An integrator equips survey crews who watch pipelines, shorelines and forest for one customer at a time. The crews work from clearings and ship decks with no runway, and the sites lie too far out for a multicopter. The integrator needs a flying wing drone that takes off and lands vertically, cruises like an aeroplane and carries a stabilised camera. It adapts the avionics to each customer, so its technicians must reach them in the field, and the drone travels in pieces in a van.

The camera gimbal is the integrator's own. It hangs from four M3 screws on a 60 mm square, is 128 mm wide, reaches 138 mm below its mounting face and takes 12 V. The crews' chargers and test supply also stay.

The maker is a small aircraft workshop that machines metal, works sheet, tube and wood, and prints plastics. It has outside suppliers for laminates, mouldings, castings, plating and electronics.

| Need | Target or limit |
|---|---|
| Payload | 0.8 kg |
| Cruise | 25 m/s for 2 hours |
| Hover per flight | 3 minutes |
| Take-off mass | 11 kg |
| Span | 2.4 m at most |
| Longest piece in the van | 1.2 m |
| Hover thrust, sea level | at least 1.3 times weight |
| Supply for any electric lift drive | 44 V nominal, 8.4 kW peak |
| Manoeuvre load | 3.8 g |
| Touchdown | 1 m/s, with lift cut at contact |
| Camera above ground at touchdown | at least 100 mm |
| Volume | 12 a year |
| Price without camera | about €30,000, one-off costs recovered in the first year |

The designer's answer:

The flight has two unlike halves: three minutes of hanging and two hours of flying. I begin at 11 kg, but printed skins and the hover packs take my weight estimate to 14.6 kg with fuel. I size everything for that, 143 N.

At an assumed lift-to-drag ratio of 12, cruise drag is 12 N. That is 300 W at 25 m/s, or about 0.5 kW at the shaft. Two hours on batteries would need 1 kWh, some 6 kg of packs. A 35 cc petrol twin weighs 1.6 kg and burns about 1 kg, so petrol drives a pusher.

Could the same propeller lift the drone as a tail-sitter? Its disc is 458 mm across, and 143 N through it needs 2.7 kW even ideally. The engine gives 2.4 kW. Lift therefore gets electric rotors of its own. Four fixed ones are the simplest, but their bare motors, each 48 x 34 mm, add about 0.0065 m² x 383 Pa = 2.5 N of drag, a fifth more, before blades and arms. I use three and put them away.

**Three rotors and where they hide**

Two 305 mm rotors stand ahead of the wing at x = 31 mm from the nose, and one of 284 mm stands at x = 976. A plain flying wing has nothing that far aft, so twin booms carry the rear rotor, a tailplane and two fins. With the hover balance at 438, the rear rotor takes (438 − 31)/945 = 43% of the weight, 61 N, and each front one 41 N. I estimate full thrust at 61 N per front rotor and 92 N behind. Leaning the front pair opposite ways gives yaw: the rear motor's 1.3 N m in hover needs only about 3° of tilt.

Each front pod is the nose of a 76 mm fairing. Turned up in place, half its disc would blow on the wing, so it first slides 200 mm forward. The disc then ends 22 mm ahead of the fairing's mouth. In cruise the blades fold back 76° along the pod.

The slide is a 14 x 0.6 mm steel tube in two bushes 48 mm apart. Fully out, thrust acts 235 mm ahead of the front bush: 61 N x 235 mm = 14.3 N m, which is 183 MPa in the tube and 360 N on that bush. The tube bends under 3 mm; aluminium of the same section would bend three times as far. A Tr 5 x 1.5 screw at 0.1 N m gives about 100 N at a quarter efficiency. Friction and drag take perhaps 10 N. The screw locks itself, and the stroke takes 5 s.

The thrust line crosses the tilt pivot, so the 2 N m servo mainly holds the 0.35 kg pod, about 0.15 N m.

The rear rotor sits on a crossbar that is the tailplane's nose in cruise, with its propeller in a slot along the span. The bar slides 180 mm forward before it turns, which puts the disc 40 mm clear of the tail's centre fairing. Screws in both booms draw it. A 0.9 N m gear motor in the bar turns it, and a brake and end stops hold it. At 92 N its 10 x 1 mm tube sees 92 x 512/4 = 11.8 N m, 203 MPa in 7075. Alone it would bend 12 mm, so the bonded nylon section must carry a good share. How much it can, with joints on both sides of the pod, has still to be worked out.

**Skins without moulds**

Carbon laminate would be lighter. But some 22 outer panels at an assumed €1,500 a mould come to €2,750 an aircraft over the first year's twelve, nearly a tenth of the price. I sinter them in PA12 instead, 0.8 to 1 mm thick, with ribs, stringers, pegs and servo bays grown in. Prints differ in size, so one peg or spar locates each seam and the other pegs lie in slots.

Metal carries the main loads. At 3.8 g each half lifts 272 N. About 0.64 of it acts 0.36 m outboard of the main spar's end: 63 N m. The wing joiner is 12.8 mm square 7075, with 213 mm³ of section left at a bolt hole. That gives 296 MPa against a yield near 500, ignoring relief from the wing's own weight. Spars are sawn square or round tube, frames are laser-cut plywood, and the booms are 30 x 0.5 mm 7075 tube. Most metal fittings are turned or milled from bar and plate, since twelve sets repay no casting tools.

The elevator needs about 0.5 N m at 25 m/s with a hinge coefficient of 0.4. Its servo gives 0.68 through the horn. The ailerons need about a quarter of that 0.5.

**Coming down**

Wheels add nothing on a deck, so two skids fold out 50° on worm retracts. The ground then lies 278 mm below the body's seam. The stopped pusher reaches 229 mm down if it hangs upright, so the starter-generator also holds it level. At 1 m/s with lift cut I must absorb 7.3 J plus 143 N x 32 mm = 4.6 J. The skid shafts twist and the struts bend to do it, with no separate spring. Each lock sees about 67 N m against its 100, and the front strut 350 MPa.

**Fuel, current and leads**

A bought 1.3 litre bladder lies in a closed bay drained through the rear hatch. Leads to the engine pass outside the bay's walls; only hoses enter it.

Two 6S 7 Ah packs in series give 44.4 V. Hover draws an estimated 105 A, 5.3 Ah in three minutes. Each front motor has one 60 A controller. The rear motor has two windings with a controller each, because one controller could not pass its 110 A. Controllers lie in the belly skin, open to the air, but hover gives them no airstream, so their heat over three minutes must be measured. Flat cables roll beside the slides, and plus and minus run side by side to spare the compass. A separate pack keeps autopilot, radio and servos alive if the main supply fails.

**Building and reaching it**

Frames, retracts and the fuel bay go into the lower shell before the upper shells close it. The main spar follows from the side, and the engine from behind. Slide units are built and cycled on the bench, pushed into the fairings from the front and held by four screws each. The booms plug themselves in over their last 4 mm. The gimbal comes down with its hatch and bares the avionics' sockets; the battery hatch has lead slack to be let down too.

**Against the brief**

- Payload: the given screw pattern and 12 V are there for the 0.8 kg. At 3.8 g each rubber damper is pulled with 0.8 x 9.81 x 3.8/4 = 7.5 N, which its supplier must confirm.
- Cruise: to be tested; 0.96 kg of petrol allows 0.48 kg an hour, and the generator's load of up to 300 W comes on top of the propeller's 0.5 kW.
- Hover: to be tested; three minutes use at least 75% of the packs.
- Take-off mass: missed, 14.6 kg. This is the price of printed skins and the packs they call for. The skins must go to carbon laminate after all, at those €2,750 an aircraft for moulds alone, and the packs shrink with them. All that isn't printed weighs over 11 kg with fuel, though, so the slides and undercarriage must lose weight too; whether that sheds 3.6 kg, and what the heavier rear motor and its balance add back, has to be worked out.
- Span: met, 2.12 m.
- Longest piece: met; a wing measures about 0.94 m corner to corner, and booms with tail about 1.08 m. The aileron leads have no plug at the wing root, though, and each needs one so that the wings come off in the field.
- Hover thrust: to be tested; (2 x 61 + 92)/143 = 1.5, somewhat less under the power cap below, where a thrust stand must still show 1.3.
- Supply: 44 V met. Whether the crews' chargers and test supply suit two 6S packs and their plugs must be asked of the integrator. Peak power is to be tested and likely to be exceeded: the shafts take 7.9 kW, which leaves only 0.5 kW for losses. The autopilot must cap the lift supply at 8.4 kW: 1.3 times the weight takes 7.9 kW x (1.3/1.5)^1.5 = 6.4 kW at the shafts, which leaves 2 kW.
- 3.8 g: to be tested. The joiner keeps a margin in plain bending, but its twist from the wing's sweep, the main spar and skin buckling are still open.
- Touchdown: to be tested. The strut keeps a margin to yield, but only the skids' scrubbing damps the rebound. The shafts' pin holes, and a landing on one skid first, which could overload its lock, must be worked out before that.
- Camera clearance: about 115 mm with the lens turned some 24° down, its lowest pose, and 32 mm of stroke used, by the same estimate; to be tested with the touchdown.
- Volume: met by processes without hard tooling, but for the skins' moulds.
- Price: not costed, which must be done before release. Stock tube and bought drives serve it, but the moulds for laminate skins take nearly a tenth of it.

Some weak spots remain. The static margin is only 3 to 4% of the chord, so the autopilot must fly it. The rear blade tips run at 265 m/s, Mach 0.78, so there is no more thrust to be had there. The lift motors carry short-time ratings, and the 275 g rear one is light for 3.7 kW. If it burns out in hover, the drone drops on whoever stands below, so a heavier motor in a larger pod must replace it, proven on the bench over the full three minutes. Its weight so far aft, and what the smaller packs take off the nose, must be balanced there, or the static margin is gone. The bar's hexagon drive has a few degrees of play, so it must be driven against its stop before the brake closes. Some engine leads pass the heat shield's edge by about half a millimetre or less and need sleeves.

I have yet to bring the laminate skins, smaller packs, lighter slides and undercarriage, power cap, heavier rear motor with its larger pod, new balance, sleeves and aileron plugs into the model that follows. All of them hold up its release.

design.py (build123d, millimetres) builds the pieces and their assembly, and ends with product, the parts list, where each made piece names the folder of its shop programs. Its other words: bodies: what moves as one, the first standing still; joins: how the copies of a body hold; joints: a tree, each at 0 in the pose drawn; stops: copies that meet at the end of a range; loops: pins that close a linkage; couples: gears, screws, belts and cables; cables: drawn only; order: each copy with the way it comes from, and how far; show: about six seconds of the product at work; yearly: how many are made in a year; spec: the ratings, loads, sizes and flows of such a product; drives: what moves each axis; tools: tool points with their payload; balances: it walks, flies, swims or balances. Part 1 of 5:

FILE: design.py
"""Hybrid tilt-rotor flying wing with twin booms, in cruise: rotors stowed, skids up.

x runs aft from the nose, y toward the right wing, z up from the body's seam, which lies DATUM above the floor.
"""

import functools
import math
from bisect import bisect

from build123d import *


DATUM = 126  # the gimbal is lowest
SIDES = (1, -1)  # right, left
SKIN = 0.8
BODY_SKIN = 0.9
RIB = 1.0
END_RIB = 2
BOND = 0.1  # glue line
PLAY = 0.25  # between printed faces that pass each other
PEG_FLOAT = 1  # two prints differ in size, so one peg sits in a round hole and the others lie in slots, with so much room each way
SEAM = (0.6, 0.3)  # width and depth of a moulding seam
EDGE = 0.6  # half the thickness of a trailing edge

# Sections: heights above and below the chord, at these shares of it
STATIONS = (0, 0.01, 0.04, 0.1, 0.2, 0.3, 0.45, 0.6, 0.75, 0.88, 1)
WING_FOIL = ((1.9, 3.9, 5.8, 6.8, 6.5, 4.9, 3.1, 1.7, 0.9), (1.1, 1.9, 2.5, 2.9, 3, 3, 2.8, 2.1, 1.2))  # reflexed, per cent
FIN_FOIL = ((1.7, 3.2, 4.7, 5.8, 6, 5.6, 4.6, 3.2, 1.8),) * 2
TAIL_FOIL = ((1.9, 3.6, 5.6, 6.7, 6.7, 6, 4.6, 3.2, 1.8),) * 2  # thickest where the rear propeller goes into it

# Body: y, leading edge, trailing edge, heights above the seam, depths below it
BODY_ROWS = [
    (0, 2, 700, (18, 35, 63, 92, 105, 105, 97, 87, 79, 72), (20, 35, 43, 39, 33, 34, 37, 38, 38, 35)),
    (22, 4, 700, (16, 33, 60, 88, 99, 99, 91, 82, 74, 68), (19, 34, 41, 38, 33, 33, 36, 37, 36, 34)),
    (42, 13, 700, (15, 32, 56, 81, 89, 87, 79, 70, 63, 57), (19, 32, 37, 35, 32, 32, 34, 34, 33, 30)),
    (55, 22, 698, (14, 30, 53, 75, 81, 77, 67, 58, 51, 44), (18, 30, 34, 33, 31, 31, 31, 29, 26, 22)),
    (64, 32, 688, (13, 29, 50, 70, 74, 68, 56, 44, 34, 24), (17, 28, 31, 31, 30, 30, 29, 24, 19, 12)),
    (74, 46, 670, (12, 28, 47, 63, 65, 58, 44, 27, 13, 1), (16, 26, 28, 28, 28, 28, 26, 20, 11, 1)),
    (86, 66, 659, (11, 26, 43, 57, 59, 52, 38, 23, 11, 1), (14, 23, 25, 25, 26, 26, 24, 18, 10, 1)),
    (100, 93, 652, (10, 24, 40, 52, 53, 46, 33, 19, 9, 1), (11, 19, 21, 23, 23, 23, 22, 16, 9, 1)),
    (120, 125, 644, (10, 23, 37, 46, 46, 39, 27, 16, 7, 1), (8, 14, 17, 20, 20, 20, 19, 14, 8, 1)),
    (147, 151, 637, (10, 21, 33, 40, 39, 31, 21, 12, 6, 1), (6, 11, 14, 17, 17, 17, 16, 12, 7, 1)),
    (176, 172, 634, (9, 19, 29, 34, 33, 26, 17, 9, 5, 1), (5, 9, 12, 14, 15, 15, 14, 10, 6, 1)),
    (207, 190, 632, (8, 17, 26, 30, 29, 22, 14, 7, 4, 1), (5, 8, 11, 13, 13, 13, 12, 9, 5, 1)),
]
BODY_Y, BODY_END = BODY_ROWS[-1][0], BODY_ROWS[0][2]
PANEL_X = 345  # seam between the front and rear panels
FLANGE, FLANGE_DEPTH = 2, 6  # glue flanges for the frames
LIP, LIP_H, SEAM_PEGS, FLANGE_PEGS = (2.4, 3.4), 3, (325, 380, 560), (30, 140)  # behind the leading edge; x in the side ribs; y in the cross seam
FLANGE_PEG_D = 2.5
FRAME, FIREWALL, SHIELD = 3, 6, 0.3  # plywood, and aluminium on the engine's side
FRAME_X = (208, PANEL_X + FLANGE, 455)
FIREWALL_X, FIREWALL_Y = 600, 68
NOSE_X, NOSE_R, NOSE_W = 45, 40, 52  # the camera drum
NOSE_ENDS = {1: 38, -1: 50}  # where it meets the upper and the lower shell
WINDOW = (36, 18, 1.5)
WINDOW_X = 9.5
PUCK_X, PUCK_Z, PUCK_D, PUCK_H, PUCK_POST = 376, 110, 42, 12, 10
HATCH_X, HATCH_Y, HATCH_SEAT = (57, 200), 54, -18
HATCH_SCREWS = [(x, side * 61) for x in (92, 192) for side in SIDES]
EAR_D, EAR_T, EAR_HOLE = 12, 2.5, 3.6  # a hatch's ears, with holes to ISO 273 coarse
TRAY_Z, SHELF_Z, SHELF_RIM = -27, -8, 12  # under the lift packs; under the backup pack, and the rim round it
BATTERY, BATTERY_X = (138, 50, 64), sum(HATCH_X) / 2
STRAP_X, STRAP_Z, STRAP_W, STRAP_T = (95, 145), TRAY_Z - 2, 15, 1
WELL_X, WELL_Y, WELL_SEAT, WELL, WELL_Z = (212, 292), 56.5, -24, 75, (17, 20)  # the gimbal's hatch, its well and the well's roof
WELL_SCREWS = [(x, side * 63) for x in (222, 282) for side in SIDES]
DECK_X, DECK_Y, DECK_Z = (213, 291), 55, 72  # the avionics hang under it, sockets down, over the gimbal's hatch
DECK_SCREWS = [(x, side * 49.5) for x in (220, 284) for side in SIDES]
SERVICE_X, SERVICE_Y, SERVICE_SEAT = (498, 584), 26, -33  # the rear hatch
SERVICE_SCREWS = [(492, 0), (590, 0)]
FILLER_AT, FILLER_D, HOSE = (509, 12), 10, 5
DRAIN, DRAIN_X, DRAIN_L, DRAIN_SCARF = (6, 0.5), 572, 48, 45  # its mouth lies under the silencer's level
BAY_Y, LEAD_NOTCH = 53, (55, 2, 18)  # the fuel bay's side walls; y, z and height of the firewall's notches outside them
COOLING_SLOTS = (36, 50)  # y, to the sides of the rear hatch's wake
BOARD, BOARD_R, BOARD_X, BOARD_Z = (80, 88, 1.6), 3, 157, 64  # it hangs over the packs, plugs down
BOARD_HOLES = [(x, y) for x in (-36, 36) for y in (-40, 40)]
BOARD_SCREWS = [(BOARD_X + x, y) for x, y in BOARD_HOLES]
BOARD_PLUGS = {"right slide": (-18, -39.5), "left slide": (-18, 39.5), "right boom": (7, -39.5), "left boom": (7, 39.5), "right retract": (25.5, -39.5), "left retract": (25.5, 39.5),
               "bar": (35.5, -22), "12 V in": (35.5, 0), "autopilot": (35.5, 14), "gimbal and video": (35.5, 26)}
TANK_X, TANK, TANK_Z, TANK_WALL, TANK_NECK = (318, 472), (104, 90, 22), 20, 0.5, 24  # the bay of a bladder of 1.3 litres
NECK_Z, STOPPER_TUBES = 12, 6  # the neck over the bladder's middle; the tubes to each side in it

# Spars
SPAR, SPAR_WALL, SPAR_X, SPAR_Z, SPAR_END = 15, 1, 305, 17, 244
SPAR_KINK, SPAR_SWEEP, SPAR_ROLL = 325, 28, 7.5
WING_SPAR = (5, 592)  # from the kink
JOINER, JOINER_IN, JOINER_OUT = SPAR - 2 * SPAR_WALL - 0.2, 160, 100
JOINER_BOLTS, JOINER_WEB = (97, 55), (8, 11)  # inboard and outboard of the kink; diameter and pitch of the lightening holes
REAR_SPAR, REAR_SPAR_X = (10, 1), 490
DOWEL, DOWEL_AT, DOWEL_BOSS = (6, 30), (500, 323, 2), (11, 12)
LOOM_HOLES = ((248, 8, 28, 16), (516, -1, 32, 12))  # x, z, length, height
LOOM_DUCT, LOOM_DUCT_D, LOOM_DUCT_R = ((520, 218, -1), (603, 232, -6), (605, 262, -6)), 15, 26  # under the stub, past the slide unit, to the boom's mouth
WING_LEAD = (276, 13, 10)  # x, z, diameter

# Wing: y, trailing edge
WING_ROWS = ((290, 632), (430, 652), (570, 683), (710, 720), (855, 760), (1003, 800))
WING_NOSE, WING_SWEEP, DIHEDRAL = 231, 27.5, 5
WING_SPLIT = 645
WING_RIBS = (400, 480, 560, 760, 840, 920)
WING_HOLLOW = (0.012, 0.96)  # shares of the chord
# Stringers: surface, depth in per cent of the chord, and the shares of the chord that they run along
INNER_STRINGERS = ((1, 1.5, (0.27, 0.35, 0.43, 0.51, 0.59, 0.68)), (1, 1.1, (0.79,)), (-1, 1, (0.3, 0.44, 0.58, 0.72)))
OUTER_STRINGERS = ((1, 1.5, (0.38, 0.52)), (1, 1.1, (0.66,)))
AILERON_Y, AILERON_X, AILERON_R, SURFACE_GAP = (660, 970), (659, 740), 3.8, 1.5
AILERON_HORN_AT = 80  # along the hinge
HINGE_PIN, HINGE_BUSH = (3, 30), (3.03, 4.5, 5)
# leading edge, trailing edge, y, z, roll, share of the section's thickness
WINGLET_BEND = [(611, 805, 1022, 66, 22, 1), (620, 810, 1039, 75, 45, 1), (630, 814, 1050, 90, 68, 1), (640, 816, 1054, 107, 90, 1)]
WINGLET_TIP = (693, 816, 1051, 141, 90, 0.6)
PEG, PEG_AT = (4, 6), (0.18, 0.55)  # printed pegs, at shares of the chord

# Fairings and booms
BOOM_Y, BOOM_Z, BOOM, BOOM_X = 285, 5, (30, 0.5), (622, 1334)
FAIRING_X, FAIRING_R, FAIRING_WALL, FAIRING_CONE = (206, 672), 38, 1, (27, 17.5, 10)  # the cone's radii and length
SOCKET_D, SOCKET_X, SOCKET_RIM = 32, 618, (34, 1)
SOCKET_BORE, SOCKET_L = BOOM[0] + 0.1, FAIRING_X[1] + FAIRING_CONE[2] - SOCKET_X
BOOM_BOLT_X, BOOM_BOLT_Z = 656, -16
BOOM_SLOT, BOOM_SLOT_W, BOOM_SLOT_BREAK = (925, 1169), 10, 0.2  # underneath; its edge is broken by so much
AERIAL_X, AERIAL_END, AERIAL_R = 1314, 1500, 23
AERIALS = ((1, 1), (-1, 1), (1, -1))  # side, above or below

# Front slide, about the fairing's axis
SLIDE, PIVOT_X = 200, 231  # a blade's tip passes the fairing's rim by 15 at full tilt and thrust
EXTENSION, EXTENSION_D, EXTENSION_X = (14, 0.6), 13.96, (245, 548)  # steel, as drawn, and ground before it is hard-chromed
BLOCK_X, CARRIAGE_X, BULKHEAD_X = (260, 320), (522, 588), (590, 595)
BLOCK_FRAME, BLOCK_FRAME_TOP, BLOCK_PLATE, MOTOR_SLEEVE = (262, 267), 17, 4, 30  # the block's front frame, its rear plate, and the seat of its gear motor
BLOCK_SCREW_X, BLOCK_SCREW_ANGLE, BLOCK_PAD = (265, 315), 62, (14, 9, 2)  # from below, to each side; diameters and height of the fairing's pads
BLOCK_SCREW_HOLE = 3.4  # ISO 273 medium
CARTRIDGE_R = FAIRING_R - FAIRING_WALL - 0.2
GUIDE, GUIDE_X, GUIDE_AT = (8, 0.5), (306, 594), (20.5, -18)  # the tube guides the slide; this rod only keeps it from turning
NOSE_BUSH, BUSH_GAP, STOP_RING = (14.05, 16, 12), 9, (7.7, 13, 2)  # the two bushes are glued in line on a mandrel; the front one is open for the cable
SPINDLE_AT, SPINDLE_D, SPINDLE_PITCH, SPINDLE_L, GEARMOTOR = (25, -2), 5, 1.5, 276, (16, 56)  # Tr 5 x 1.5
SPINDLE_WAY, SPINDLE_WALL = SPINDLE_D + 2, 2  # its hole through the carriage
NUT, NUT_X, NUT_FLOAT = 12, 526, 0.4
SWITCH, BLOCK_SWITCH, PLUG_SWITCH = (4, 8, 6), (25, 11), (0, -9.5)
SWITCH_SUNK = 0.5  # the piston stops on the plug, clear of the sensor's face
CORE, FLAT_RUNS, FLAT_ANCHOR = 3.5, (31.5, 9.5), 468  # a flat cable of four cores: heights of its fixed and its moving run, end of its channel
SERVO_LEAD = 2  # it lies beside that cable
WIRE_SLOT, WIRE_SLOT_W, WIRE_WINDOW = (263, 289), 8, (25, 13)  # where it leaves the tube; reach and height of its way through the block

# Connectors: length, width and depth of each half
POWER_PLUG, SIGNAL_PLUG, AERIAL_PLUG, PLUG_NOSE = (22, 8.5, 16), (23, 5, 8), (4, 4, 8), 4  # MR60, 2 x 10 ways at 2 mm, SMP
SLIDE_POWER, SLIDE_SIGNAL = (268, 29.5), (272, 20.5)  # x and z of the mouths in a slide
POWER_Y, SIGNAL_Y, COAX_AT, GUIDE_PIN_Y = -4.75, 3.2, (9, 4.6), 11  # outward from a boom's axis
MATE_X, PLUG_DISC, GUIDE_PIN = 634, 6, (3, 16)  # where a boom's sockets meet the fairing's plugs

# Front tilt and pod, about the pivot, with the pod upright
TILT = 100
HORN_R, HORN_ANGLE = 28, 50
SERVO_X = 571
TILT_SERVO, TILT_SERVO_Y, TILT_SERVO_HOLES = (40, 20, 16, 10), -18, (48, 10)  # length, width, below and above the ears
PUSHROD, PUSHROD_END, PUSHROD_WAY = (6, 1), 6, (4.6, -10, -32)  # half width, roof and floor of its way
ARM_Y, EAR = (4, 11), 2.5  # faces of the servo's arm; thickness of its ears
HEAD_R, HEAD_W, HEAD_PLUG, HEAD_PIN_X = 10, 12, 15, 22
BEARING = (8, 16, 5, 18, 1.1)  # F688-2RS: bore, outside, width, flange and its width
BEARING_SEAT, BEARING_Y = 15.99, HEAD_W / 2 + BEARING[4] - BEARING[2]  # K7, and the inner face
CHEEK_Y, CRADLE_Z, CRADLE_W = (8, 12), (11.5, 15), 40
CLIP = (6, 12, 0.7)  # DIN 6799: groove, outside, thickness
TILT_SHAFT = (7.98, 2 * CHEEK_Y[1] + 2.5, 2 * CHEEK_Y[1] + 0.05, 11, 2)  # journal, its length, groove's place, head and its height
SPACER = (8.1, 10.5, CHEEK_Y[0] - HEAD_W / 2 - BEARING[4] - 0.05)
MOTOR, MOTOR_PCD, MOTOR_BASE = (48, 34, 38), 32, 6  # bell, height and base; holes; the base's height
REAR_BELL, MOTOR_SKIRT, MOTOR_FAN = 54, 8.5, (4, 1.5, 12)  # the rear motor's bell; a bell's lower edge; height, roof and vanes of its fan
RING, RING_SEAM = (33.5, 36, 33), 30  # radius below and above, top; height of its seam
RING_WINDOWS, RING_SPOKE, RING_BAFFLE = (20.5, 31), 9, (1.5, 27)  # radii of the air inlets, and the width between them; the baffle's gap to the bell and its height
RING_SCREWS, POD_WIRE = [(15.5, 15.5), (-15.5, -15.5)], (16, 30.5)  # width and reach of the motor cable's notch
DOME = [(34.4, 35.5), (31, 55), (23, 73), (11, 85), (6.5, 87)]
GUSSET = ((32, 37), (41, 49), (41, 61), (21, 73))  # the outline of the webs under and over each lug
HUB_Z, HUB_T, HUB_W, HUB_SLOT, HINGE_R = CRADLE_Z[1] + MOTOR[1], 12, 22, 10, 38
HUB_SLOT_R, HUB_HOLES = 1.6, (12, 21)  # diameter and place of the lightening holes
HINGE_Z, HEEL, DRIVE_PINS = HUB_Z + HUB_T / 2, 6.3, 8
FOLD, ROTOR_PARK = 76, 15
BLADE_WASHER, WASHER_GAP = (5.2, 9, 1), 0.7  # bore, outside, free height
# along the blade, chord, twist, thickness; 12 inches from tip to tip
FOLDING_BLADE = [(4, 8, 0, 7), (23, 14, 26, 3.5), (45, 23, 24, 2.8), (68, 24, 18, 2.3), (91, 19, 14, 1.8), (114.5, 10, 12, 1.2)]

# Tail
TAIL_X, TAIL_FACE, TAIL_ROOT = (1132, 1336), 1168, 267.5
TAIL_SPAR, TAIL_SPAR_X, TAIL_SPAR_END = (12, 0.5), 1230, 311
TAIL_WIRE_X = 1204
PROP_SLOT = (152, 1200)  # half width, back wall
ELEVATOR_X, ELEVATOR_Y, ELEVATOR_R, ELEVATOR_HORN_Y = 1254, 252.5, 9, 215
HALF_FAIRING = [(34, 1158.5), (33.8, TAIL_FACE), (30, 1186), (21, 1205), (9, 1218), (0, 1222)]
JAWS = (17, 14)  # half the gap between its jaws, at their tips and at the tailplane
FIN_ROOT = [(1133, 1308, 292, BOOM_Z, 0, 0.9), (1143, 1317, 313, 7, 20, 0.9), (1156, 1330, 331, 16, 48, 0.9), (1168, 1341, 343, 30, 72, 0.9), (1179, 1350, 349, 46, 90, 0.9)]
FIN_TIP = (1307, 1409, 396, 218, 90, 0.9)

# Crossbar and rear pod
BAR_SLIDE, BAR_X, BAR_END, BAR_STUB = 180, 1156, 256, 36
BAR_TUBE, BAR_TUBE_X, BAR_BACK = (10, 1), 1141.5, TAIL_FACE - 0.5
BAR_MOTOR, BAR_SEAT, BAR_HEXAGON = (16, 80), 222, (6, 10)  # its size, its face, and the hexagon of its shaft
AXLE_SOCKET = 6.1  # across flats, within the 6.02 to 6.14 of an ISO 4762 socket for a 6 hexagon
AXLE_D, AXLE_Y, AXLE_PIN_Y, BAR_BUSH = 9.95, (BAR_SEAT + 0.5, 267), 262, (10.05, 12, 6)
STOP_PIN, STOP_R, STOP_PIN_Y, BAR_TURN = (3, 12), 8.8, 252, 90  # it runs in a quarter slot of the bar's end
BAR_WIRE_X, BAR_WIRE_Y = 1152.5, (196, 221)  # the cable's way to the rear motor, and where it enters the bar
EGG, EGG_SEAM, EGG_BAND = [(34, 1158), (32.5, 1140), (23, 1117), (9, 1101), (0, 1098)], 1158, 32
BAND_WALL, POD_LEAD_IN = 1.2, 2  # the band and the half fairing's rim taper to a skin over this length, and so centre the pod
REAR_MOTOR_X, DOME_SCREW_X, DOME_SCREW_R = 1150, 1153, 33.8
MOUNT, MOUNT_LUG = (40, 32, 3), (5, 7)  # the rear motor's plate; width and radius of its lugs on the bar's tube
REAR_HUB = (22, 9)
REAR_BLADE = [(8, 13, 16, 6), (34, 18, 27, 3), (61, 23, 26, 2.4), (88, 23, 20, 2), (115, 21, 16, 1.6), (142, 16, 13, 1.2)]
SHOE_X, SHOE_D, SHOE_W, SHOE_SOLE, SHOE_SCREWS = (1136, 1166), BOOM[0] - 2 * BOOM[1] - 0.3, 14.8, -13.4, (1143, 1159)
SHOE_RAMP = (2.5, 30)  # depth and angle of the lead-in on each flank
PLUG_X, PLUG_SEAT, PLUG_SCREW_X, PLUG_INSERT_Z = (MATE_X + PLUG_DISC, 722), 716, 710, -14.1  # PLUG_SEAT is the gear motor's face
PISTON, PISTON_W = 26, 15
STOP_X = (PLUG_X[1] + BAR_SLIDE + PISTON, PLUG_X[1] + BAR_SLIDE + PISTON + 6)  # the wall that the piston meets at home
BOOM_SPINDLE_L, PUSH_TUBE, PUSH_TUBE_X = 204, (8, 0.6), (STOP_X[0] - 10, SHOE_SCREWS[0] + 7)
CONDUIT, CONDUIT_X, CONDUIT_Z = (6, 0.5), (PLUG_SEAT - 10, 1186), 11.3  # for the tail's leads
FLAT_Y, PARTITION, PARTITION_X, PARTITION_H = 11, (8.2, 9), (668, 1076), 22  # the flat cable's two runs, and the wall beside the fixed one
PARTITION_FLANGE = (7.3, 8.3)  # over and under that run
FLAT_EXIT, FLAT_EXIT_ROLL = 1125, 40  # its way out through the bracket, from below toward the middle

# Servo linkage of a control surface
WING_SERVO = (30, 10, 32, 6)  # length, thickness, height, axis from the end
ARM, LINK, LINK_W, LINK_T = 14, 50, 5.4, 1.5
COVER, COVER_SCREWS = (-33, 15, -40, 8), ((-29, -20), (11, -30), (-29, 3))
AILERON_LINKAGE, ELEVATOR_LINKAGE = (-0.3, 14), (5.5, 19)  # servo below the hinge, horn

# Engine, about the crankshaft
MOUNTS, BUFFER, BUFFER_STUD = [(side * 35, z) for side in SIDES for z in (-23, 37)], 15, 15  # 70 x 60
ENGINE_X, ENGINE_PLATE = FIREWALL_X + FIREWALL + SHIELD + BUFFER, 6
ENGINE_ROOM = (14, 9)  # ahead of the cylinders and above them, since a nylon skin bears less heat than laminate
CYLINDER_X, CYLINDER_STAGGER, CYLINDER, CARB_X, CARB_Z = 695, 3, 54, 698, 76
GENERATOR_D, PICKUP, PICKUP_X = 54, ((10, 14, 10), 1, 1), 653  # the Hall pickup that times the spark
THROTTLE_X, THROTTLE_Z, THROTTLE_OPEN = 676, 56, 70
THROTTLE_SCREWS = ((660, 3), (669, -9))
SPINNER_X, PROP_PARK, PROP_HUB, CRANK = 758, 6, (5, 23), (10, 39)  # hub and stud from the spinner's base
SPINNER = [(38, 5), (33, 28), (20, 50), (8, 60), (4, 61.5)]
PUSHER_BLADE = [(12, 17, 50, 11), (55, 26, 40, 6), (98, 33, 28, 4.5), (142, 32, 20, 3.5), (185, 25, 15, 2.5), (229, 13, 12, 1.4)]

# Skids, about their shafts
GEAR_Y, GEAR_Z, GEAR_DOWN, LEG, STRUT_X = 36, -51, 50, 288, (350, 705)
SKID, SKID_X, SKID_BEND = (12, 1), (296, 730), (120, 35, 10)  # radius, angle, tip
FRONT_STRUT, REAR_STRUT, STRUT_COPE = (12, 1.5), (12, 1), 3
FOOT, FOOT_SPIGOT, FOOT_BORE = 18, (9.9, 15), 6  # from the skid's axis to a strut's end; diameter and length
STRUT_SOCKET, STRUT_SOCKET_D, STRUT_PIN = (10, 34), 20, 17  # a strut's seat, from the axis
STRUT_SOCKET_NOSE = (15, 12)  # diameter and length of its taper
# The shaft is the undercarriage's spring: held in the middle, it twists toward both struts, and the skids damp it as they scrub outward.
# At 1 m/s with the thrust cut it gives 32 of stroke, 67 N m at each lock and 350 MPa in the front strut
GEAR_SHAFT, RETRACT_HUB, SKID_PIN = (12, 1.5), 18, 5
SHAFT_BORE = GEAR_SHAFT[0] + 0.1
RETRACT_X, RETRACT_W, RETRACT_TOP, RETRACT_PINS = (367, 437), 36, -37, (444, 456)
HUB_RELIEF, HUB_LAND = 12.6, 10  # the hub's bore is relieved from a dry land at its front to its collar, so that the shaft twists freely in it
RETRACT_HOLES, RETRACT_GRIP = [(x, y) for x in (375, 429) for y in (-13, 13)], 22
GEAR_PAD, GEAR_PLATE, KEEL_TOP, GEAR_LUG_X, GEAR_BUSH = 3, 5, -10, (596, 608), (12.08, 14, 12)  # the lugs hang under the firewall

# Gimbal
GIMBAL_X, GIMBAL_Z, GIMBAL_W, GIMBAL_HOLES, DAMPER = 252, -71, 128, 60, 10
GIMBAL_TOP, YOKE_Z, DRUM = WELL_Z[0] - DAMPER, -36.5, (60, 108)  # top of the base and of the yoke; the camera's diameter and width

# Electronics: size, sockets in a row, and rows
AUTOPILOT, DISTRIBUTOR, RADIO = ((44, 52, 20), 7, 3), ((28, 84, 18), 4, 2), ((44, 16, 20), 1, 4)
BACKUP, POWER_UNIT, PACK_PLUG, PACK_PLUG_X = ((75, 22, 44), 1, 2), ((76, 24, 58), 1, 9), ((9, 32, 16), 2, 1), 68
CONTROLLER, IGNITION, POCKET, GIMBAL_PLUGS = ((56, 30, 13), 1, 3), ((60, 26, 20), 1, 4), ((30, 16, 18), 1, 1), ((12, 30, 5), 3, 1)
DISTRIBUTOR_X, AUTOPILOT_X, RADIO_Y, BACKUP_AT = 229, 268, 36, (145, 69)
# Let into the belly from outside, where the air cools them and a hand reaches them from the nose
CONTROLLERS_AT, IGNITION_AT, BOX_EAR = ((169, 103), (252, 128)), (402, -103), (6, 1.5)  # for the front rotors and the rear one's two windings
POWER_AT, POWER_FINS, POWER_SLEEVE = (142, -69.5), 6, 22  # the power unit stands upright; how far its fins stand out; the height of its sleeve
POCKETS_AT = ((240, 92), (278, 92))  # arming plug and main switch on the right, rangefinder and ignition switch on the left
PITOT_Y, PITOT_D = 18, 3

# Screw heads by thread: diameter, height
CAP_HEADS, BUTTON_HEADS = {2.5: (4.5, 2.5), 3: (5.5, 3), 4: (7, 4), 5: (8.5, 5)}, {3: (5.7, 1.65), 5: (9.5, 2.75)}
PAN_HEADS = {2.2: (4.2, 1.83), 2.9: (5.5, 2.41)}
# Shoulder screws: shoulder, its length, thread, its length, head
BLADE_SCREW, HORN_SCREW, ARM_SCREW, LINK_SCREW = (5, 16, 4, 6, (9, 4)), (3, 20, 2.5, 4, (5, 2)), (4, 8, 3, 7, (7, 3)), (3, 2, 2, 4, (5, 2))
# Heat-set inserts: thread, length; each is 1 wider than its thread
HATCH_INSERT, BOARD_INSERT, HORN_INSERT, BOOM_INSERT, BLOCK_INSERT = (3, 6), (3, 4), (2, 4), (5, 6), (3, 6)

# Long panels are drawn slanted, as they lie in the printer's room
NEST = {"belly": (54, 0, 0), "fairing": (40, 48, -9), "inner wing": (90, 40, 3), "outer wing": (53, 4, 8), "elevator": (19, 40, 55), "motor plug": (0, 45, 0)}


# ---------------------------------------------------------------- plain shapes and places

def block(x0, x1, y0, y1, z0, z1):
    return Solid.make_box(abs(x1 - x0), abs(y1 - y0), abs(z1 - z0), Plane((min(x0, x1), min(y0, y1), min(z0, z1))))


def rod(start, end, d):
    start, end = Vector(start), Vector(end)
    return Solid.make_cylinder(d / 2, (end - start).length, Plane(start, z_dir=end - start))


def rod_x(x0, x1, y, z, d):
    return rod((x0, y, z), (x1, y, z), d)


def rod_y(x, y0, y1, z, d):
    return rod((x, y0, z), (x, y1, z), d)


def rod_z(x, y, z0, z1, d):
    return rod((x, y, z0), (x, y, z1), d)


def slot_y(x, y0, y1, z, length, height):
    with BuildPart() as slot:
        with BuildSketch(Plane.XZ.offset(-y0)):
            with Locations((x, z)):
                SlotOverall(length, height)
        extrude(amount=y0 - y1)
    return slot.part


def peg_slot(start, end, along, d):
    """A rod from start to end, drawn out each way by the float of a peg."""
    start, end = Vector(start), Vector(end)
    with BuildPart() as slot:
        with BuildSketch(Plane(start, along, end - start)):
            SlotCenterToCenter(2 * PEG_FLOAT, d)
        extrude(amount=(end - start).length)
    return slot.part


def aim(at, way, across=None):
    """The place whose z axis points along way."""
    return Location(Plane(at, x_dir=across, z_dir=way))


def along_x(x, y=0, z=0):
    """The place whose z axis points aft and whose x axis points right."""
    return aim((x, y, z), (1, 0, 0), (0, 1, 0))


def sided(side, place):
    """The place on the right, or its mirror image on the left for a piece that is symmetric about its own XZ plane."""
    plane = Plane(place)
    origin, x, z = (Vector(v.X, side * v.Y, v.Z) for v in (plane.origin, plane.x_dir, plane.z_dir))
    return aim(origin, z, x)


def unnest(name, side=1):
    """Turns a panel from its slant in the printer back into the aircraft."""
    a, b, c = NEST[name]
    return Rot(side * a, b, side * c).inverse()


def nested(part, name):
    with BuildPart() as panel:
        add(part, rotation=NEST[name])
    return panel.part


def left_hand(part):
    with BuildPart() as image:
        add(mirror(part, about=Plane.XZ, mode=Mode.PRIVATE))
    return image.part


def turned(profile):
    """A body of revolution about z through (radius, z)."""
    with BuildPart() as part:
        with BuildSketch(Plane.XZ):
            Polygon(*profile, align=None)
        revolve(axis=Axis.Z)
    return part.part


def domed(curve, wall=0.0):
    """A solid about z whose flank is a curve through (radius, z), from the base to the tip; with wall, the room inside it."""
    way = math.copysign(1, curve[-1][1] - curve[0][1])
    shrink = [k / (len(curve) - 1) for k in range(len(curve))]
    points = [(max(r - wall * math.cos(f * 1.1), 0) if r else 0, z - way * wall * math.sin(f * math.pi / 2)) for (r, z), f in zip(curve, shrink)]
    base = curve[0][1] - way * bool(wall)
    corners = [points[-1], (0, points[-1][1]), (0, base), (points[0][0], base), points[0]]
    with BuildPart() as part:
        with BuildSketch(Plane.XZ):
            with BuildLine():
                Spline(*points)
                Polyline(*dict.fromkeys(corners))
            make_face()
        revolve(axis=Axis.Z)
    return part.part


def dome_seam(curve):
    """The groove down the +x flank of a dome."""
    width, depth = SEAM
    return (domed(curve) & block(1, 50, -width / 2, width / 2, curve[0][1], curve[-1][1])) - domed(curve, depth)


def sleeve(bore, outside, length):
    with BuildPart() as part:
        with BuildSketch():
            Circle(outside / 2)
            Circle(bore / 2, mode=Mode.SUBTRACT)
        extrude(amount=length)
    return part.part


def tube(size, length):
    return sleeve(size[0] - 2 * size[1], size[0], length)


# ---------------------------------------------------------------- aerofoils

def through(xs, ys, x):
    """A smooth curve through the given values that never overshoots them."""
    k = min(max(bisect(xs, x) - 1, 0), len(xs) - 2)
    rates = [(b - a) / (v - u) for a, b, u, v in zip(ys, ys[1:], xs, xs[1:])]
    slopes = [rates[0], *(2 * p * q / (p + q) if p * q > 0 else 0 for p, q in zip(rates, rates[1:])), rates[-1]]
    step = xs[k + 1] - xs[k]
    t = (x - xs[k]) / step
    return (1 - t) ** 2 * ((1 + 2 * t) * ys[k] + t * step * slopes[k]) + t * t * ((3 - 2 * t) * ys[k + 1] + (t - 1) * step * slopes[k + 1])


ROOTS = [math.sqrt(share) for share in STATIONS]


def foil_height(shape, row, share, side):
    """Height of the upper (1) or lower (-1) surface over the chord."""
    chord = row[1] - row[0]
    return side * through(ROOTS, [0, *(h * chord * row[5] / 100 for h in shape[side < 0]), EDGE], math.sqrt(share))


def foil_plane(row):
    """x runs aft from the leading edge, y toward the upper surface, z toward the root."""
    roll = math.radians(row[4])
    return Plane((row[0], row[2], row[3]), (1, 0, 0), (0, -math.cos(roll), -math.sin(roll)))


def foil(shape, row):
    plane, chord = foil_plane(row), row[1] - row[0]
    points = [plane.from_local_coords((chord * (k / 12) ** 2, foil_height(shape, row, (k / 12) ** 2, 1 if k > 0 else -1))) for k in range(-12, 13)]
    return Wire([Edge.make_spline(points, parameters=list(range(25))), Edge.make_line(points[-1], points[0])])


def foil_room(shape, row, wall, first, last):
    """The hollow of a section, between two shares of its chord."""
    plane, chord, flanks = foil_plane(row), row[1] - row[0], []
    roots = [math.sqrt(first), *(k / 12 for k in range(13) if first < ((k - 0.3) / 12) ** 2 and ((k + 0.3) / 12) ** 2 < last), math.sqrt(last)]
    for side in SIDES:
        heights = [foil_height(shape, row, root ** 2, side) for root in roots]
        slopes = [(foil_height(shape, row, root ** 2 + 0.001, side) - h) / (0.001 * chord) for root, h in zip(roots, heights)]
        points = [plane.from_local_coords((chord * root ** 2, h - side * wall * math.hypot(1, 1.2 * slope))) for root, h, slope in zip(roots, heights, slopes)]
        flanks.append(Edge.make_spline(points[::side], parameters=[12 * side * root for root in roots][::side]))
    top, bottom = flanks
    return Wire([top, Edge.make_line(top @ 1, bottom @ 0), bottom, Edge.make_line(bottom @ 1, top @ 0)])


def lofted(shape, rows):
    return Solid.make_loft([foil(shape, row) for row in rows])


def lofted_room(shape, rows, wall, first, last):
    return Solid.make_loft([foil_room(shape, row, wall, first, last) for row in rows])


def inset(rows, start, end):
    """The rows with the first and last drawn in, which leaves a rib at each end."""
    def toward(row, other, by):
        share = by / math.dist(row[2:4], other[2:4])
        return tuple(a + (b - a) * share for a, b in zip(row, other))
    return [toward(rows[0], rows[1], start), *rows[1:-1], toward(rows[-1], rows[-2], end)]


def camber_point(shape, row, share):
    middle = sum(foil_height(shape, row, share, side) for side in SIDES) / 2
    return foil_plane(row).from_local_coords((share * (row[1] - row[0]), middle))


def rib_window(shape, row, first, last, depth=4):
    """A lightening slot in a rib, which also lets powder out and cables through."""
    a, b = camber_point(shape, row, first), camber_point(shape, row, last)
    thick = min(foil_height(shape, row, share, 1) - foil_height(shape, row, share, -1) for share in (first, last))
    with BuildPart() as window:
        with BuildSketch(Plane((a + b) / 2, b - a, foil_plane(row).z_dir)):
            SlotOverall((b - a).length, 0.55 * thick)
        extrude(amount=depth, both=True)
    return window.part


def pegs(shape, row):
    """Two pegs that point from a section toward the tip."""
    way = -foil_plane(row).z_dir
    return [rod(at - way, at + way * (PEG[1] - 2), PEG[0]) for at in (camber_point(shape, row, share) for share in PEG_AT)]


def peg_holes(shape, row):
    """A round hole for the front peg, and a slot along the chord for the rear one."""
    way, (front, rear) = -foil_plane(row).z_dir, (camber_point(shape, row, share) for share in PEG_AT)
    depth, d = PEG[1] - 2 + 2 * BOND, PEG[0] + 2 * BOND
    return [rod(front - way, front + way * depth, d), peg_slot(rear - way, rear + way * depth, rear - front, d)]


def blade(rows, hand=1, pull=1):
    """A propeller blade along x that pulls toward +z, or toward -z, as it turns the way of its hand."""
    sections = []
    for x, chord, twist, thick in rows:
        plane = Plane(Pos(x, 0, 0) * Rot(hand * pull * twist, 0, 0))
        points = [plane.from_local_coords((0, hand * chord / 2 * math.cos(turn), thick / 2 * math.sin(turn) * (1 + 0.3 * math.cos(turn)))) for turn in (k * 0.45 for k in range(-6, 7))]
        sections.append(Wire([Edge.make_spline(points, parameters=list(range(13))), Edge.make_line(points[-1], points[0])]))
    return Solid.make_loft(sections)


# ---------------------------------------------------------------- body

@functools.cache
def body_section(y, side):
    """Leading edge, chord and heights of the body at y."""
    rows = [(-BODY_ROWS[1][0], *BODY_ROWS[1][1:]), *BODY_ROWS]  # level across the middle
    ys = [row[0] for row in rows]
    nose, tail = (through(ys, [row[k] for row in rows], y) for k in (1, 2))
    return nose, tail - nose, [0.5, *(through(ys, heights, y) for heights in zip(*(row[3 + (side < 0)] for row in rows)))]


def body_point(t, y, side):
    nose, chord, heights = body_section(abs(y), side)
    return Vector(nose + chord * t * (t + 0.02) / 1.02, y, side * through(ROOTS, heights, t))


def body_height(x, y, side):
    nose, chord, _ = body_section(abs(y), side)
    return body_point(math.sqrt(1.02 * (x - nose) / chord + 0.0001) - 0.01, y, side).Z


@functools.cache
def body_solid(side, wall=0.0):
    """The right half of all that lies under the upper skin or over the lower one; with wall, under its inner face."""
    grid = []
    for k in range(61):
        y = through((0, 15, 24, 36, 43, 60), (-6, 42, 60, 80, 108, BODY_Y + 5), k)
        end = through((0, 50, 74, 120, 220), (0.998, 0.997, 0.975, 0.965, 0.955), abs(y)) if wall else 1
        grid.append([])
        for t in (end * (n / 40) ** 1.2 for n in range(41)):
            point = body_point(t, y, side)
            normal = (body_point(t + 0.001, y, side) - point).cross(body_point(t, y + 1, side) - body_point(t, y - 1, side))
            grid[-1].append(point - normal.normalized() * side * wall)
    return Solid.extrude(Face.make_surface_from_array_of_points(grid, tol=0.3, max_deg=3), (0, 0, -side * 130))


def body_line(x0, x1, half, side, inside):
    """(y, z) across the body, so far inside its skin everywhere between x0 and x1."""
    points = []
    count = 24 if half > 100 else 12
    for y in (half * k / count for k in range(-count, count + 1)):
        height = min(abs(body_height(x, y, side)) for x in (x0, x1))
        slope = (body_height(x0, y + 1, side) - body_height(x0, y - 1, side)) / 2
        points.append((y, side * (height - inside * math.hypot(1, slope))))
    return points


def flange(x, side):
    """A rib round the inside of a shell, from x aft, for a frame or the next panel to be glued to."""
    half, reach = (66, 78) if x > FRAME_X[-1] else (170, BODY_Y + 10)
    line = body_line(x, x + FLANGE, half, side, FLANGE_DEPTH)
    with BuildPart() as rib:
        with BuildSketch(Plane.YZ.offset(x)):
            Rectangle(2 * reach, 300)
            Polygon(*line, (half, -side * 5), (-half, -side * 5), align=None, mode=Mode.SUBTRACT)
        extrude(amount=FLANGE)
    return rib.part


SEAM_PEG_Y = BODY_Y - END_RIB - 2.5


def seam_seat(x, side, z0, z1, d):
    """The boss or the hole of a peg on the seam. In the upper shell the last one is a slot along the rib."""
    start, end = (x, SEAM_PEG_Y, z0), (x, SEAM_PEG_Y, z1)
    return peg_slot(start, end, (1, 0, 0), d) if side > 0 and x == SEAM_PEGS[-1] else rod(start, end, d)


def body_panel(side, front, kept):
    """The right half of a panel of the upper or lower shell with its flanges and side ribs; what is kept stays solid inside it."""
    x0, x1 = (-5, PANEL_X) if front else (PANEL_X, BODY_END + 10)
    ribs = (FRAME_X[0] - FLANGE, PANEL_X - FLANGE) if front else (PANEL_X, FRAME_X[2] - FLANGE, FIREWALL_X - FLANGE)
    pegs_x = [x for x in SEAM_PEGS if x0 < x < x1]
    with BuildPart() as bounds:
        add(block(x0 + (0 if front else FLANGE / 2), x1 - (FLANGE / 2 if front else 0), -1, BODY_Y - END_RIB, -side, side * 120))
        add([flange(x, side) for x in ribs] + [seam_seat(x, side, -7, 7, PEG[0] + 3) for x in pegs_x] + kept, mode=Mode.SUBTRACT)
    with BuildPart() as panel:
        add(body_solid(side) & block(x0, x1, 0, BODY_Y, 0, side * 120))
        add(body_solid(side, BODY_SKIN) & bounds.part, mode=Mode.SUBTRACT)
        add(seam_window(side, front), mode=Mode.SUBTRACT)
        add([slot_y(x, BODY_Y - 4, BODY_Y + 1, *hole) for x, *hole in LOOM_HOLES], mode=Mode.SUBTRACT)
        if side > 0:
            add([seam_seat(x, side, 0, LIP_H + PLAY, PEG[0] + 2 * BOND) for x in pegs_x], mode=Mode.SUBTRACT)
        else:
            add([rod_z(x, SEAM_PEG_Y, -1, LIP_H, PEG[0]) for x in pegs_x])
    return panel.part


def nose_band(first, last, z0, z1):
    """A strip between two distances behind the leading edge, from the nose drum to the side rib."""
    def line(by):
        edge = [(body_point(0, y, 1), body_point(0, y + 1, 1) - body_point(0, y - 1, 1)) for y in range(34, BODY_Y - 3, 8)]
        return [tuple(at + way.cross(Vector(0, 0, 1)).normalized() * by)[:2] for at, way in edge]
    with BuildPart() as band:
        with BuildSketch(Plane.XY.offset(z0)):
            with BuildLine():
                front, back = Spline(*line(first)), Spline(*line(last))
                Line(front @ 0, back @ 0)
                Line(front @ 1, back @ 1)
            make_face()
        extrude(amount=z1 - z0, dir=(0, 0, 1))
    return band.part


def flange_peg_at(y):
    return y, body_height(PANEL_X, y, -1) + FLANGE_DEPTH / 2 + 0.3


def flange_pegs():
    """They line the front belly up with the rear one."""
    return [rod_x(PANEL_X - 1, PANEL_X + FLANGE - BOND, *flange_peg_at(y), FLANGE_PEG_D) for y in FLANGE_PEGS]


def flange_holes():
    """One round hole sets the bellies side to side; the other three pegs lie in level slots."""
    first, *others = (flange_peg_at(side * y) for y in FLANGE_PEGS for side in SIDES)
    with BuildPart() as holes:
        with BuildSketch(Plane.YZ.offset(PANEL_X - 1)):
            with Locations(first):
                Circle(FLANGE_PEG_D / 2 + BOND)
            with Locations(*others):
                SlotCenterToCenter(2 * PEG_FLOAT, FLANGE_PEG_D + 2 * BOND)
        extrude(amount=1 + FLANGE + BOND)
    return holes.part


def seam_window(side, front):
    x = PANEL_X - FLANGE * front
    return block(x, x + FLANGE, -BODY_Y, BODY_Y, -side * 5, side * 120) - flange(x, side)


def nose_cheeks():
    return [block(-5, NOSE_X + 12, side * NOSE_W / 2, side * (NOSE_W / 2 + 2), -60, 60) for side in SIDES]


def nose_notch(side):
    return block(-5, NOSE_ENDS[side], -NOSE_W / 2 - BOND, NOSE_W / 2 + BOND, -60, 60)


def engine_bay(side):
    """The open end of the body and the notches for the cylinders."""
    with BuildPart() as bay:
        with BuildSketch(Plane.YZ.offset(BODY_END - 14)):
            Polygon(*body_line(BODY_END - 14, BODY_END - 3, 50, side, 3), (50, -side), (-50, -side), align=None)
        extrude(amount=20)
        add(block(CYLINDER_X - CYLINDER / 2 - ENGINE_ROOM[0], BODY_END + 10, -110, 110, -side, CYLINDER / 2 + ENGINE_ROOM[1] if side > 0 else -60))
    return bay.part


def bay_wall():
    """With rear frame and firewall it shuts the fuel bay off from every lead; its foot is glued along the seam"""
    x0 = FRAME_X[2] + FRAME + BOND
    return [block(x0, FIREWALL_X, BAY_Y, BAY_Y + SKIN, -60, 120), block(x0, FIREWALL_X, BAY_Y, BAY_Y + FLANGE, -RIB, RIB)]


def spine_rib(x0, x1):
    """The glue flange along the centre seam."""
    line = [(x0 + (x1 - x0) * k / 12, body_height(x0 + (x1 - x0) * k / 12, 0, 1) - FLANGE_DEPTH) for k in range(13)]
    with BuildPart() as rib:
        with BuildSketch(Plane.XZ):
            Polygon(*line, (x1, 130), (x0, 130), align=None)
        extrude(amount=FLANGE, both=True)
    return rib.part


SPAR_AT = Pos(SPAR_X, 0, SPAR_Z) * Rot(0, -SPAR_ROLL, 0)  # the plane of the spars and joiners
KINK_AT = SPAR_AT * Pos(0, SPAR_KINK, 0)
WING_SPAR_AT = KINK_AT * Rot(0, 0, -SPAR_SWEEP)  # y runs along the wing's spar
SPAR_WAY = Plane(WING_SPAR_AT).y_dir
BOLT_AT = (KINK_AT * Pos(0, -JOINER_BOLTS[0], -SPAR / 2), WING_SPAR_AT * Pos(0, JOINER_BOLTS[1], -SPAR / 2))


def square(size, y0, y1):
    return block(-size / 2, size / 2, y0, y1, -size / 2, size / 2)


def insert_hole(x, y, z, size):
    return rod_z(x, y, z, z + size[1] + 1.5, size[0] + 1)


@functools.cache
def make_right_front_shell():
    with BuildPart() as shell:
        add(body_panel(1, True, [*nose_cheeks(), spine_rib(NOSE_ENDS[1] - 4, PANEL_X), block(SPAR_X - 16, SPAR_X + 16, 72, 72 + END_RIB, -2, 120),
                                 *(rod_z(x, y, BOARD_Z, 120, 8) for x, y in BOARD_SCREWS), *(rod_z(x, y, DECK_Z + FRAME, 120, 7) for x, y in DECK_SCREWS)]))
        add([rod_z(x, y, DECK_Z, DECK_Z + 10, 2.3) for x, y in DECK_SCREWS], mode=Mode.SUBTRACT)
        add([nose_notch(1), SPAR_AT * square(SPAR + 2 * BOND, 0, SPAR_END), *(insert_hole(x, y, BOARD_Z, BOARD_INSERT) for x, y in BOARD_SCREWS)], mode=Mode.SUBTRACT)
    return shell.part


def make_left_front_shell():
    return left_hand(make_right_front_shell())


@functools.cache
def make_right_rear_shell():
    with BuildPart() as shell:
        add(body_panel(1, False, [spine_rib(PANEL_X, CARB_X - 60), *bay_wall(), rod_z(PUCK_X, 0, PUCK_Z - 18, PUCK_Z, PUCK_POST + 5)]))
        add([engine_bay(1), rod_y(REAR_SPAR_X, 0, SPAR_END, 0, REAR_SPAR[0] + 2 * BOND), rod_z(PUCK_X, 0, PUCK_Z - 20, PUCK_Z, PUCK_POST + 2 * BOND)], mode=Mode.SUBTRACT)
        with BuildSketch(Plane.XY.offset(40)):  # notch for the carburettor
            with Locations((CARB_X + 10, 0)):
                RectangleRounded(66, 50, 8)
        extrude(amount=60, mode=Mode.SUBTRACT)
    return shell.part


def make_left_rear_shell():
    return left_hand(make_right_rear_shell())


def hatch_outline(span, half, screws, grow):
    """A hatch with an ear for each screw, to its right and left."""
    with BuildSketch() as outline:
        with Locations((sum(span) / 2, 0)):
            RectangleRounded(span[1] - span[0] + 2 * grow, 2 * (half + grow), 4 + grow)
        with Locations(*[(x, 0) for x, _ in screws[::2]]):
            SlotCenterToCenter(2 * screws[0][1], EAR_D + 2 * grow, rotation=90)
    return outline.sketch


def hatch_plug(outline, seat):
    """The right half of all that lies under a hatch's seat."""
    with BuildPart() as plug:
        with BuildSketch(Plane.XY.offset(seat)):
            add(outline)
            Rectangle(BODY_END, 200, align=(Align.MIN, Align.MIN), mode=Mode.INTERSECT)
        extrude(amount=-40)
    return plug.part


def ear_holes(screws, seat):
    return [rod_z(x, y, -60, top, d) for x, y in screws for top, d in ((seat, EAR_HOLE), (seat - EAR_T, 7))]


def service_outline(grow):
    with BuildSketch() as outline:
        with Locations((sum(SERVICE_X) / 2, 0)):
            RectangleRounded(SERVICE_X[1] - SERVICE_X[0] + 2 * grow, 2 * (SERVICE_Y + grow), 4 + grow)
            SlotCenterToCenter(math.dist(*SERVICE_SCREWS), EAR_D + 2 * grow)
    return outline.sketch


def on_belly(x, y):
    """The place in the belly's skin whose z axis points into the body."""
    along, across = (Vector(2 * a, 2 * b, body_height(x + a, y + b, -1) - body_height(x - a, y - b, -1)) for a, b in ((15, 0), (0, 10)))
    return aim((x, y, body_height(x, y, -1)), along.cross(across), along)


def ear_places(box):
    return [(side * (box[0][0] + BOX_EAR[0]) / 2, 0) for side in SIDES]

def belly_bay(place, box, screwed=True, high=7):
    """What stays solid round a box that is let into the belly."""
    (length, width, _), (ear, thick) = box[0], BOX_EAR
    ears = ear_places(box) * screwed
    with BuildPart() as kept:
        add([block(-length / 2 - 1.1, length / 2 + 1.1, -width / 2 - 1.1, width / 2 + 1.1, -8, high), *(block(x - 4.3, x + 4.3, -5.3, 5.3, -8, 8) for x, _ in ears)])
    with BuildPart() as cut:
        add(block(-length / 2 - BOND, length / 2 + BOND, -width / 2 - BOND, width / 2 + BOND, -9, box[0][2] + 1))
        for x, y in ears:
            add([block(x - ear / 2 - PLAY, x + ear / 2 + PLAY, -4 - PLAY, 4 + PLAY, -9, thick), rod_z(x, y, 0, 9, 1.8)])
    return place * kept.part, place * cut.part


POWER_BOX = Pos(*POWER_AT, round(body_height(*POWER_AT, -1)))


def backup_shelf():
    """A floor on two ribs, with a rim on three sides and slots for the strap. The pack slides in from the battery bay"""
    (x, y), (length, width, _) = BACKUP_AT, BACKUP[0]
    half, outer = length / 2 + PLAY, y + width / 2 + PLAY
    with BuildPart() as shelf:
        add(block(x - half - RIB, x + half + RIB, HATCH_Y + 1.5, outer + RIB, -60, SHELF_Z + SHELF_RIM))
        add([block(x - half, x + half, 0, outer, SHELF_Z, 20), block(x - half, x + half, 0, 100, -60, SHELF_Z - RIB)], mode=Mode.SUBTRACT)
        add([block(x - STRAP_W / 2 - 0.5, x + STRAP_W / 2 + 0.5, y + side * width / 2, y + side * (width / 2 + 3), -60, 20) for side in SIDES], mode=Mode.SUBTRACT)
    return shelf.part


def make_front_belly():
    lugs = [block(x - 8, x + 8, y - 6, y + 8, -60, top) for screws, top in ((HATCH_SCREWS, SHELF_Z), (WELL_SCREWS, WELL_SEAT + 8.5)) for x, y in screws if y > 0]
    ribs = [block(x - RIB / 2, x + RIB / 2, y, y + 19, -60, HATCH_SEAT) for x, y in HATCH_SCREWS if y > 0]
    keels = [block(x0, x1, y + 1, y + 2.5, -60, SHELF_Z) for x0, x1, y in ((0, FRAME_X[0] - 1, HATCH_Y), (FRAME_X[0] + FRAME + BOND, PANEL_X - 1, WELL_Y))]  # take packs and gimbal to the frames
    collars, bays = zip(*(belly_bay(on_belly(*at), CONTROLLER) for at in CONTROLLERS_AT), *(belly_bay(on_belly(*at), POCKET, False) for at in POCKETS_AT))
    power_sleeve, power_bay = belly_bay(sided(-1, POWER_BOX), POWER_UNIT, high=POWER_SLEEVE)
    battery_door = hatch_plug(hatch_outline(HATCH_X, HATCH_Y, HATCH_SCREWS, 2 * PLAY), HATCH_SEAT)
    with BuildPart() as belly:
        add(body_panel(-1, True, [*nose_cheeks(), *lugs, *ribs, *keels, *collars, nose_band(-2, LIP[1], -1.2, 2)]))
        add([nose_band(*LIP, -0.5, LIP_H), *flange_pegs()])
        add([nose_notch(-1), *bays], mode=Mode.SUBTRACT)
        for span, half, screws, seat in ((HATCH_X, HATCH_Y, HATCH_SCREWS, HATCH_SEAT), (WELL_X, WELL_Y, WELL_SCREWS, WELL_SEAT)):
            add([hatch_plug(hatch_outline(span, half, screws, PLAY), seat), block(*span, 0, half, seat - 1, 0), *(insert_hole(x, y, seat, HATCH_INSERT) for x, y in screws)], mode=Mode.SUBTRACT)
        mirror(about=Plane.XZ)
        add([body_solid(-1, BODY_SKIN / 2) & backup_shelf(), left_hand(body_solid(-1, BODY_SKIN / 2) & (power_sleeve - battery_door))])
        add(left_hand(power_bay), mode=Mode.SUBTRACT)
    return nested(belly.part, "belly")


def make_rear_belly():
    (x0, x1), edge = RETRACT_X, GEAR_Y + RETRACT_W / 2
    keel = block(FRAME_X[1] + FRAME + BOND, FRAME_X[2] - 1, edge + 1, edge + 1 + FLANGE, -60, KEEL_TOP)  # takes a landing to the frames
    collar, bay = belly_bay(on_belly(IGNITION_AT[0], -IGNITION_AT[1]), IGNITION)
    with BuildPart() as lug:  # for the skid's shaft
        with BuildSketch(Plane.YZ.offset(GEAR_LUG_X[0])):
            with Locations((GEAR_Y, GEAR_Z)):
                Circle(9.5)
                Rectangle(19, 24, align=(Align.CENTER, Align.MIN))
                Circle(GEAR_BUSH[1] / 2 + BOND, mode=Mode.SUBTRACT)
        extrude(amount=GEAR_LUG_X[1] - GEAR_LUG_X[0])
        add(body_solid(-1, BODY_SKIN / 2), mode=Mode.SUBTRACT)
    with BuildPart() as belly:
        add(body_panel(-1, False, [keel, *bay_wall(), *(block(x - 8.5, x + 8.5, -2, 8.5, -60, SERVICE_SEAT + 8.5) for x, _ in SERVICE_SCREWS)]))
        add([block(x0 - 1.5, x1 + 1.5, 0, edge + 1.5, RETRACT_TOP, -28), lug.part])
        add([block(x0, x1, -1, edge, RETRACT_TOP + GEAR_PAD, -20), rod_z((x0 + x1) / 2, 11, -45, -20, 8), rod_y((x0 + x1) / 2, edge, edge + 5, -22, 8)], mode=Mode.SUBTRACT)
        add([engine_bay(-1), rod_y(REAR_SPAR_X, 0, SPAR_END, 0, REAR_SPAR[0] + 2 * BOND)], mode=Mode.SUBTRACT)
        add([hatch_plug(service_outline(PLAY), SERVICE_SEAT), block(*SERVICE_X, -1, SERVICE_Y, SERVICE_SEAT - 1, 0)], mode=Mode.SUBTRACT)
        with BuildSketch(Plane.XY.offset(-15)):  # cooling air for generator and crankcase
            with Locations(*[(ENGINE_X + 8, y) for y in COOLING_SLOTS]):
                SlotOverall(30, 10)
        extrude(amount=-30, mode=Mode.SUBTRACT)
        add([rod_z(x, GEAR_Y + y, -45, -20, 4.5) for x, y in RETRACT_HOLES] + [insert_hole(x, y, SERVICE_SEAT, HATCH_INSERT) for x, y in SERVICE_SCREWS], mode=Mode.SUBTRACT)
        mirror(about=Plane.XZ)
        add(left_hand(body_solid(-1, BODY_SKIN / 2) & collar))
        add([left_hand(bay), flange_holes()], mode=Mode.SUBTRACT)
    return nested(belly.part, "belly")


def make_battery_hatch():
    with BuildPart() as webs:  # the batteries lie on ribs, between the rims
        add(block(BATTERY_X - BATTERY[0] / 2 - PLAY, BATTERY_X + BATTERY[0] / 2 + PLAY, -1, HATCH_Y - 2, -60, 0))
        add([block(x - 1, x + 1, -2, HATCH_Y, -60, TRAY_Z) for x in (BATTERY_X - 48, BATTERY_X - 8, BATTERY_X + 45)], mode=Mode.SUBTRACT)
        add(block(*HATCH_X, 23, 25, -60, TRAY_Z), mode=Mode.SUBTRACT)
    with BuildPart() as hatch:
        add(body_solid(-1) & hatch_plug(hatch_outline(HATCH_X, HATCH_Y, HATCH_SCREWS, 0), HATCH_SEAT))
        add(body_solid(-1, BODY_SKIN) & webs.part, mode=Mode.SUBTRACT)
        add([block(x - STRAP_W / 2 - 0.5, x + STRAP_W / 2 + 0.5, 20, 30, STRAP_Z - STRAP_T - 0.5, STRAP_Z) for x in STRAP_X], mode=Mode.SUBTRACT)
        add(ear_holes(HATCH_SCREWS, HATCH_SEAT), mode=Mode.SUBTRACT)
        mirror(about=Plane.XZ)
    return hatch.part


GIMBAL_SCREWS = [(GIMBAL_X + a * GIMBAL_HOLES / 2, b * GIMBAL_HOLES / 2) for a in SIDES for b in SIDES]


def make_gimbal_hatch():
    """The gimbal hangs in its well and comes off with it, which bares the avionics' sockets"""
    under, top = WELL_Z
    with BuildPart() as well:
        with BuildSketch(Plane.XY.offset(WELL_SEAT)):
            with Locations((GIMBAL_X, 0)):
                RectangleRounded(WELL + 2 * RIB, WELL + 2 * RIB, 7 + RIB)
        extrude(amount=top - WELL_SEAT)
        with BuildSketch(Plane.XY.offset(top)):  # the roof is thick only round its rim
            with Locations((GIMBAL_X, 0)):
                RectangleRounded(GIMBAL_HOLES - 8, GIMBAL_HOLES - 8, 8)
        extrude(amount=RIB - (top - under), mode=Mode.SUBTRACT)
    with BuildPart() as hatch:
        add(body_solid(-1) & hatch_plug(hatch_outline(WELL_X, WELL_Y, WELL_SCREWS, 0), WELL_SEAT))
        add([body_solid(-1, BODY_SKIN) & block(WELL_SCREWS[0][0] + 2, WELL_SCREWS[2][0] - 2, WELL / 2 + RIB, WELL_Y - 1.5, -60, 0), *ear_holes(WELL_SCREWS, WELL_SEAT)], mode=Mode.SUBTRACT)
        mirror(about=Plane.XZ)
        add(well.part)
        with BuildSketch(Plane.XY.offset(under)):
            with Locations((GIMBAL_X, 0)):
                RectangleRounded(WELL, WELL, 7)
        extrude(amount=-70, mode=Mode.SUBTRACT)
        add([rod_z(x, y, 0, top, 3.3) for x, y in GIMBAL_SCREWS], mode=Mode.SUBTRACT)
        with BuildSketch(Plane.XY.offset(top)):  # over the gimbal's sockets
            with Locations((GIMBAL_X, 0)):
                RectangleRounded(GIMBAL_PLUGS[0][0] + 4, GIMBAL_PLUGS[0][1] + 4, 4)
        extrude(amount=under - top, mode=Mode.SUBTRACT)
    return hatch.part


DRAIN_TOP = round(body_height(DRAIN_X, 0, -1) + BODY_SKIN, 1)


def make_service_hatch():
    """It carries the filler, is the fuel bay's sump, and lets the folded bladder through"""
    with BuildPart() as pan:  # a gap in each rim lets a leak run in
        add([block(FILLER_AT[0] + 12, SERVICE_X[1] - 2, -1, SERVICE_Y - 2, -60, 0), block(DRAIN_X - 12, DRAIN_X, -1, SERVICE_Y + 1, -60, 0)])
    with BuildPart() as hatch:
        add(body_solid(-1) & hatch_plug(service_outline(0), SERVICE_SEAT))
        add(body_solid(-1, BODY_SKIN) & pan.part, mode=Mode.SUBTRACT)
        mirror(about=Plane.XZ)
        add(rod_z(DRAIN_X, 0, DRAIN_TOP - 9, DRAIN_TOP - BODY_SKIN / 2, DRAIN[0] + 4))
        add([*ear_holes(SERVICE_SCREWS, SERVICE_SEAT), rod_z(DRAIN_X, 0, -60, 0, DRAIN[0] + 2 * BOND)], mode=Mode.SUBTRACT)
        add([rod_z(*FILLER_AT, -60, top, FILLER_D + more) for top, more in ((0, 2 * BOND), (SERVICE_SEAT - EAR_T, 4))], mode=Mode.SUBTRACT)
    return hatch.part


def make_drain_mast():
    """Its scarfed mouth faces aft and sucks the fuel bay out, so that the hatch's seam leaks inward"""
    with BuildPart() as mast:
        add(tube(DRAIN, DRAIN_L + DRAIN[0]))
        split(bisect_by=Plane(Pos(0, 0, DRAIN_L) * Rot(0, DRAIN_SCARF, 0)), keep=Keep.BOTTOM)
    return mast.part


def frame_outline(x, thick, half):
    with BuildSketch() as outline:
        with BuildLine():
            top, bottom = (body_line(x, x + thick, half, side, BODY_SKIN + 1.4) for side in SIDES)
            Spline(*top)
            Line(top[-1], bottom[-1])
            Spline(*bottom)
            Line(bottom[0], top[0])
        make_face()
    return outline.sketch


def spine_notch(x):
    """In a frame, for the shells' centre flange."""
    with BuildSketch() as notch:
        with Locations((0, body_height(x, 0, 1))):
            RectangleRounded(2 * FLANGE + 2, 2 * FLANGE_DEPTH + 2, 1)
    return notch.sketch


def body_frame(x, opening):
    """A plywood frame with an opening in the middle and holes for the looms"""
    with BuildPart() as frame:
        with BuildSketch():
            add(frame_outline(x, FRAME, BODY_Y - 6))
            add(opening, mode=Mode.SUBTRACT)
            for y in (84, 122, 156):
                top, bottom = (body_height(x, y, side) for side in SIDES)
                with Locations(*[(side * y, (top + bottom) / 2) for side in SIDES]):
                    Circle(round(min(0.25 * (top - bottom), 15)), mode=Mode.SUBTRACT)
        extrude(amount=FRAME)
    return frame.part
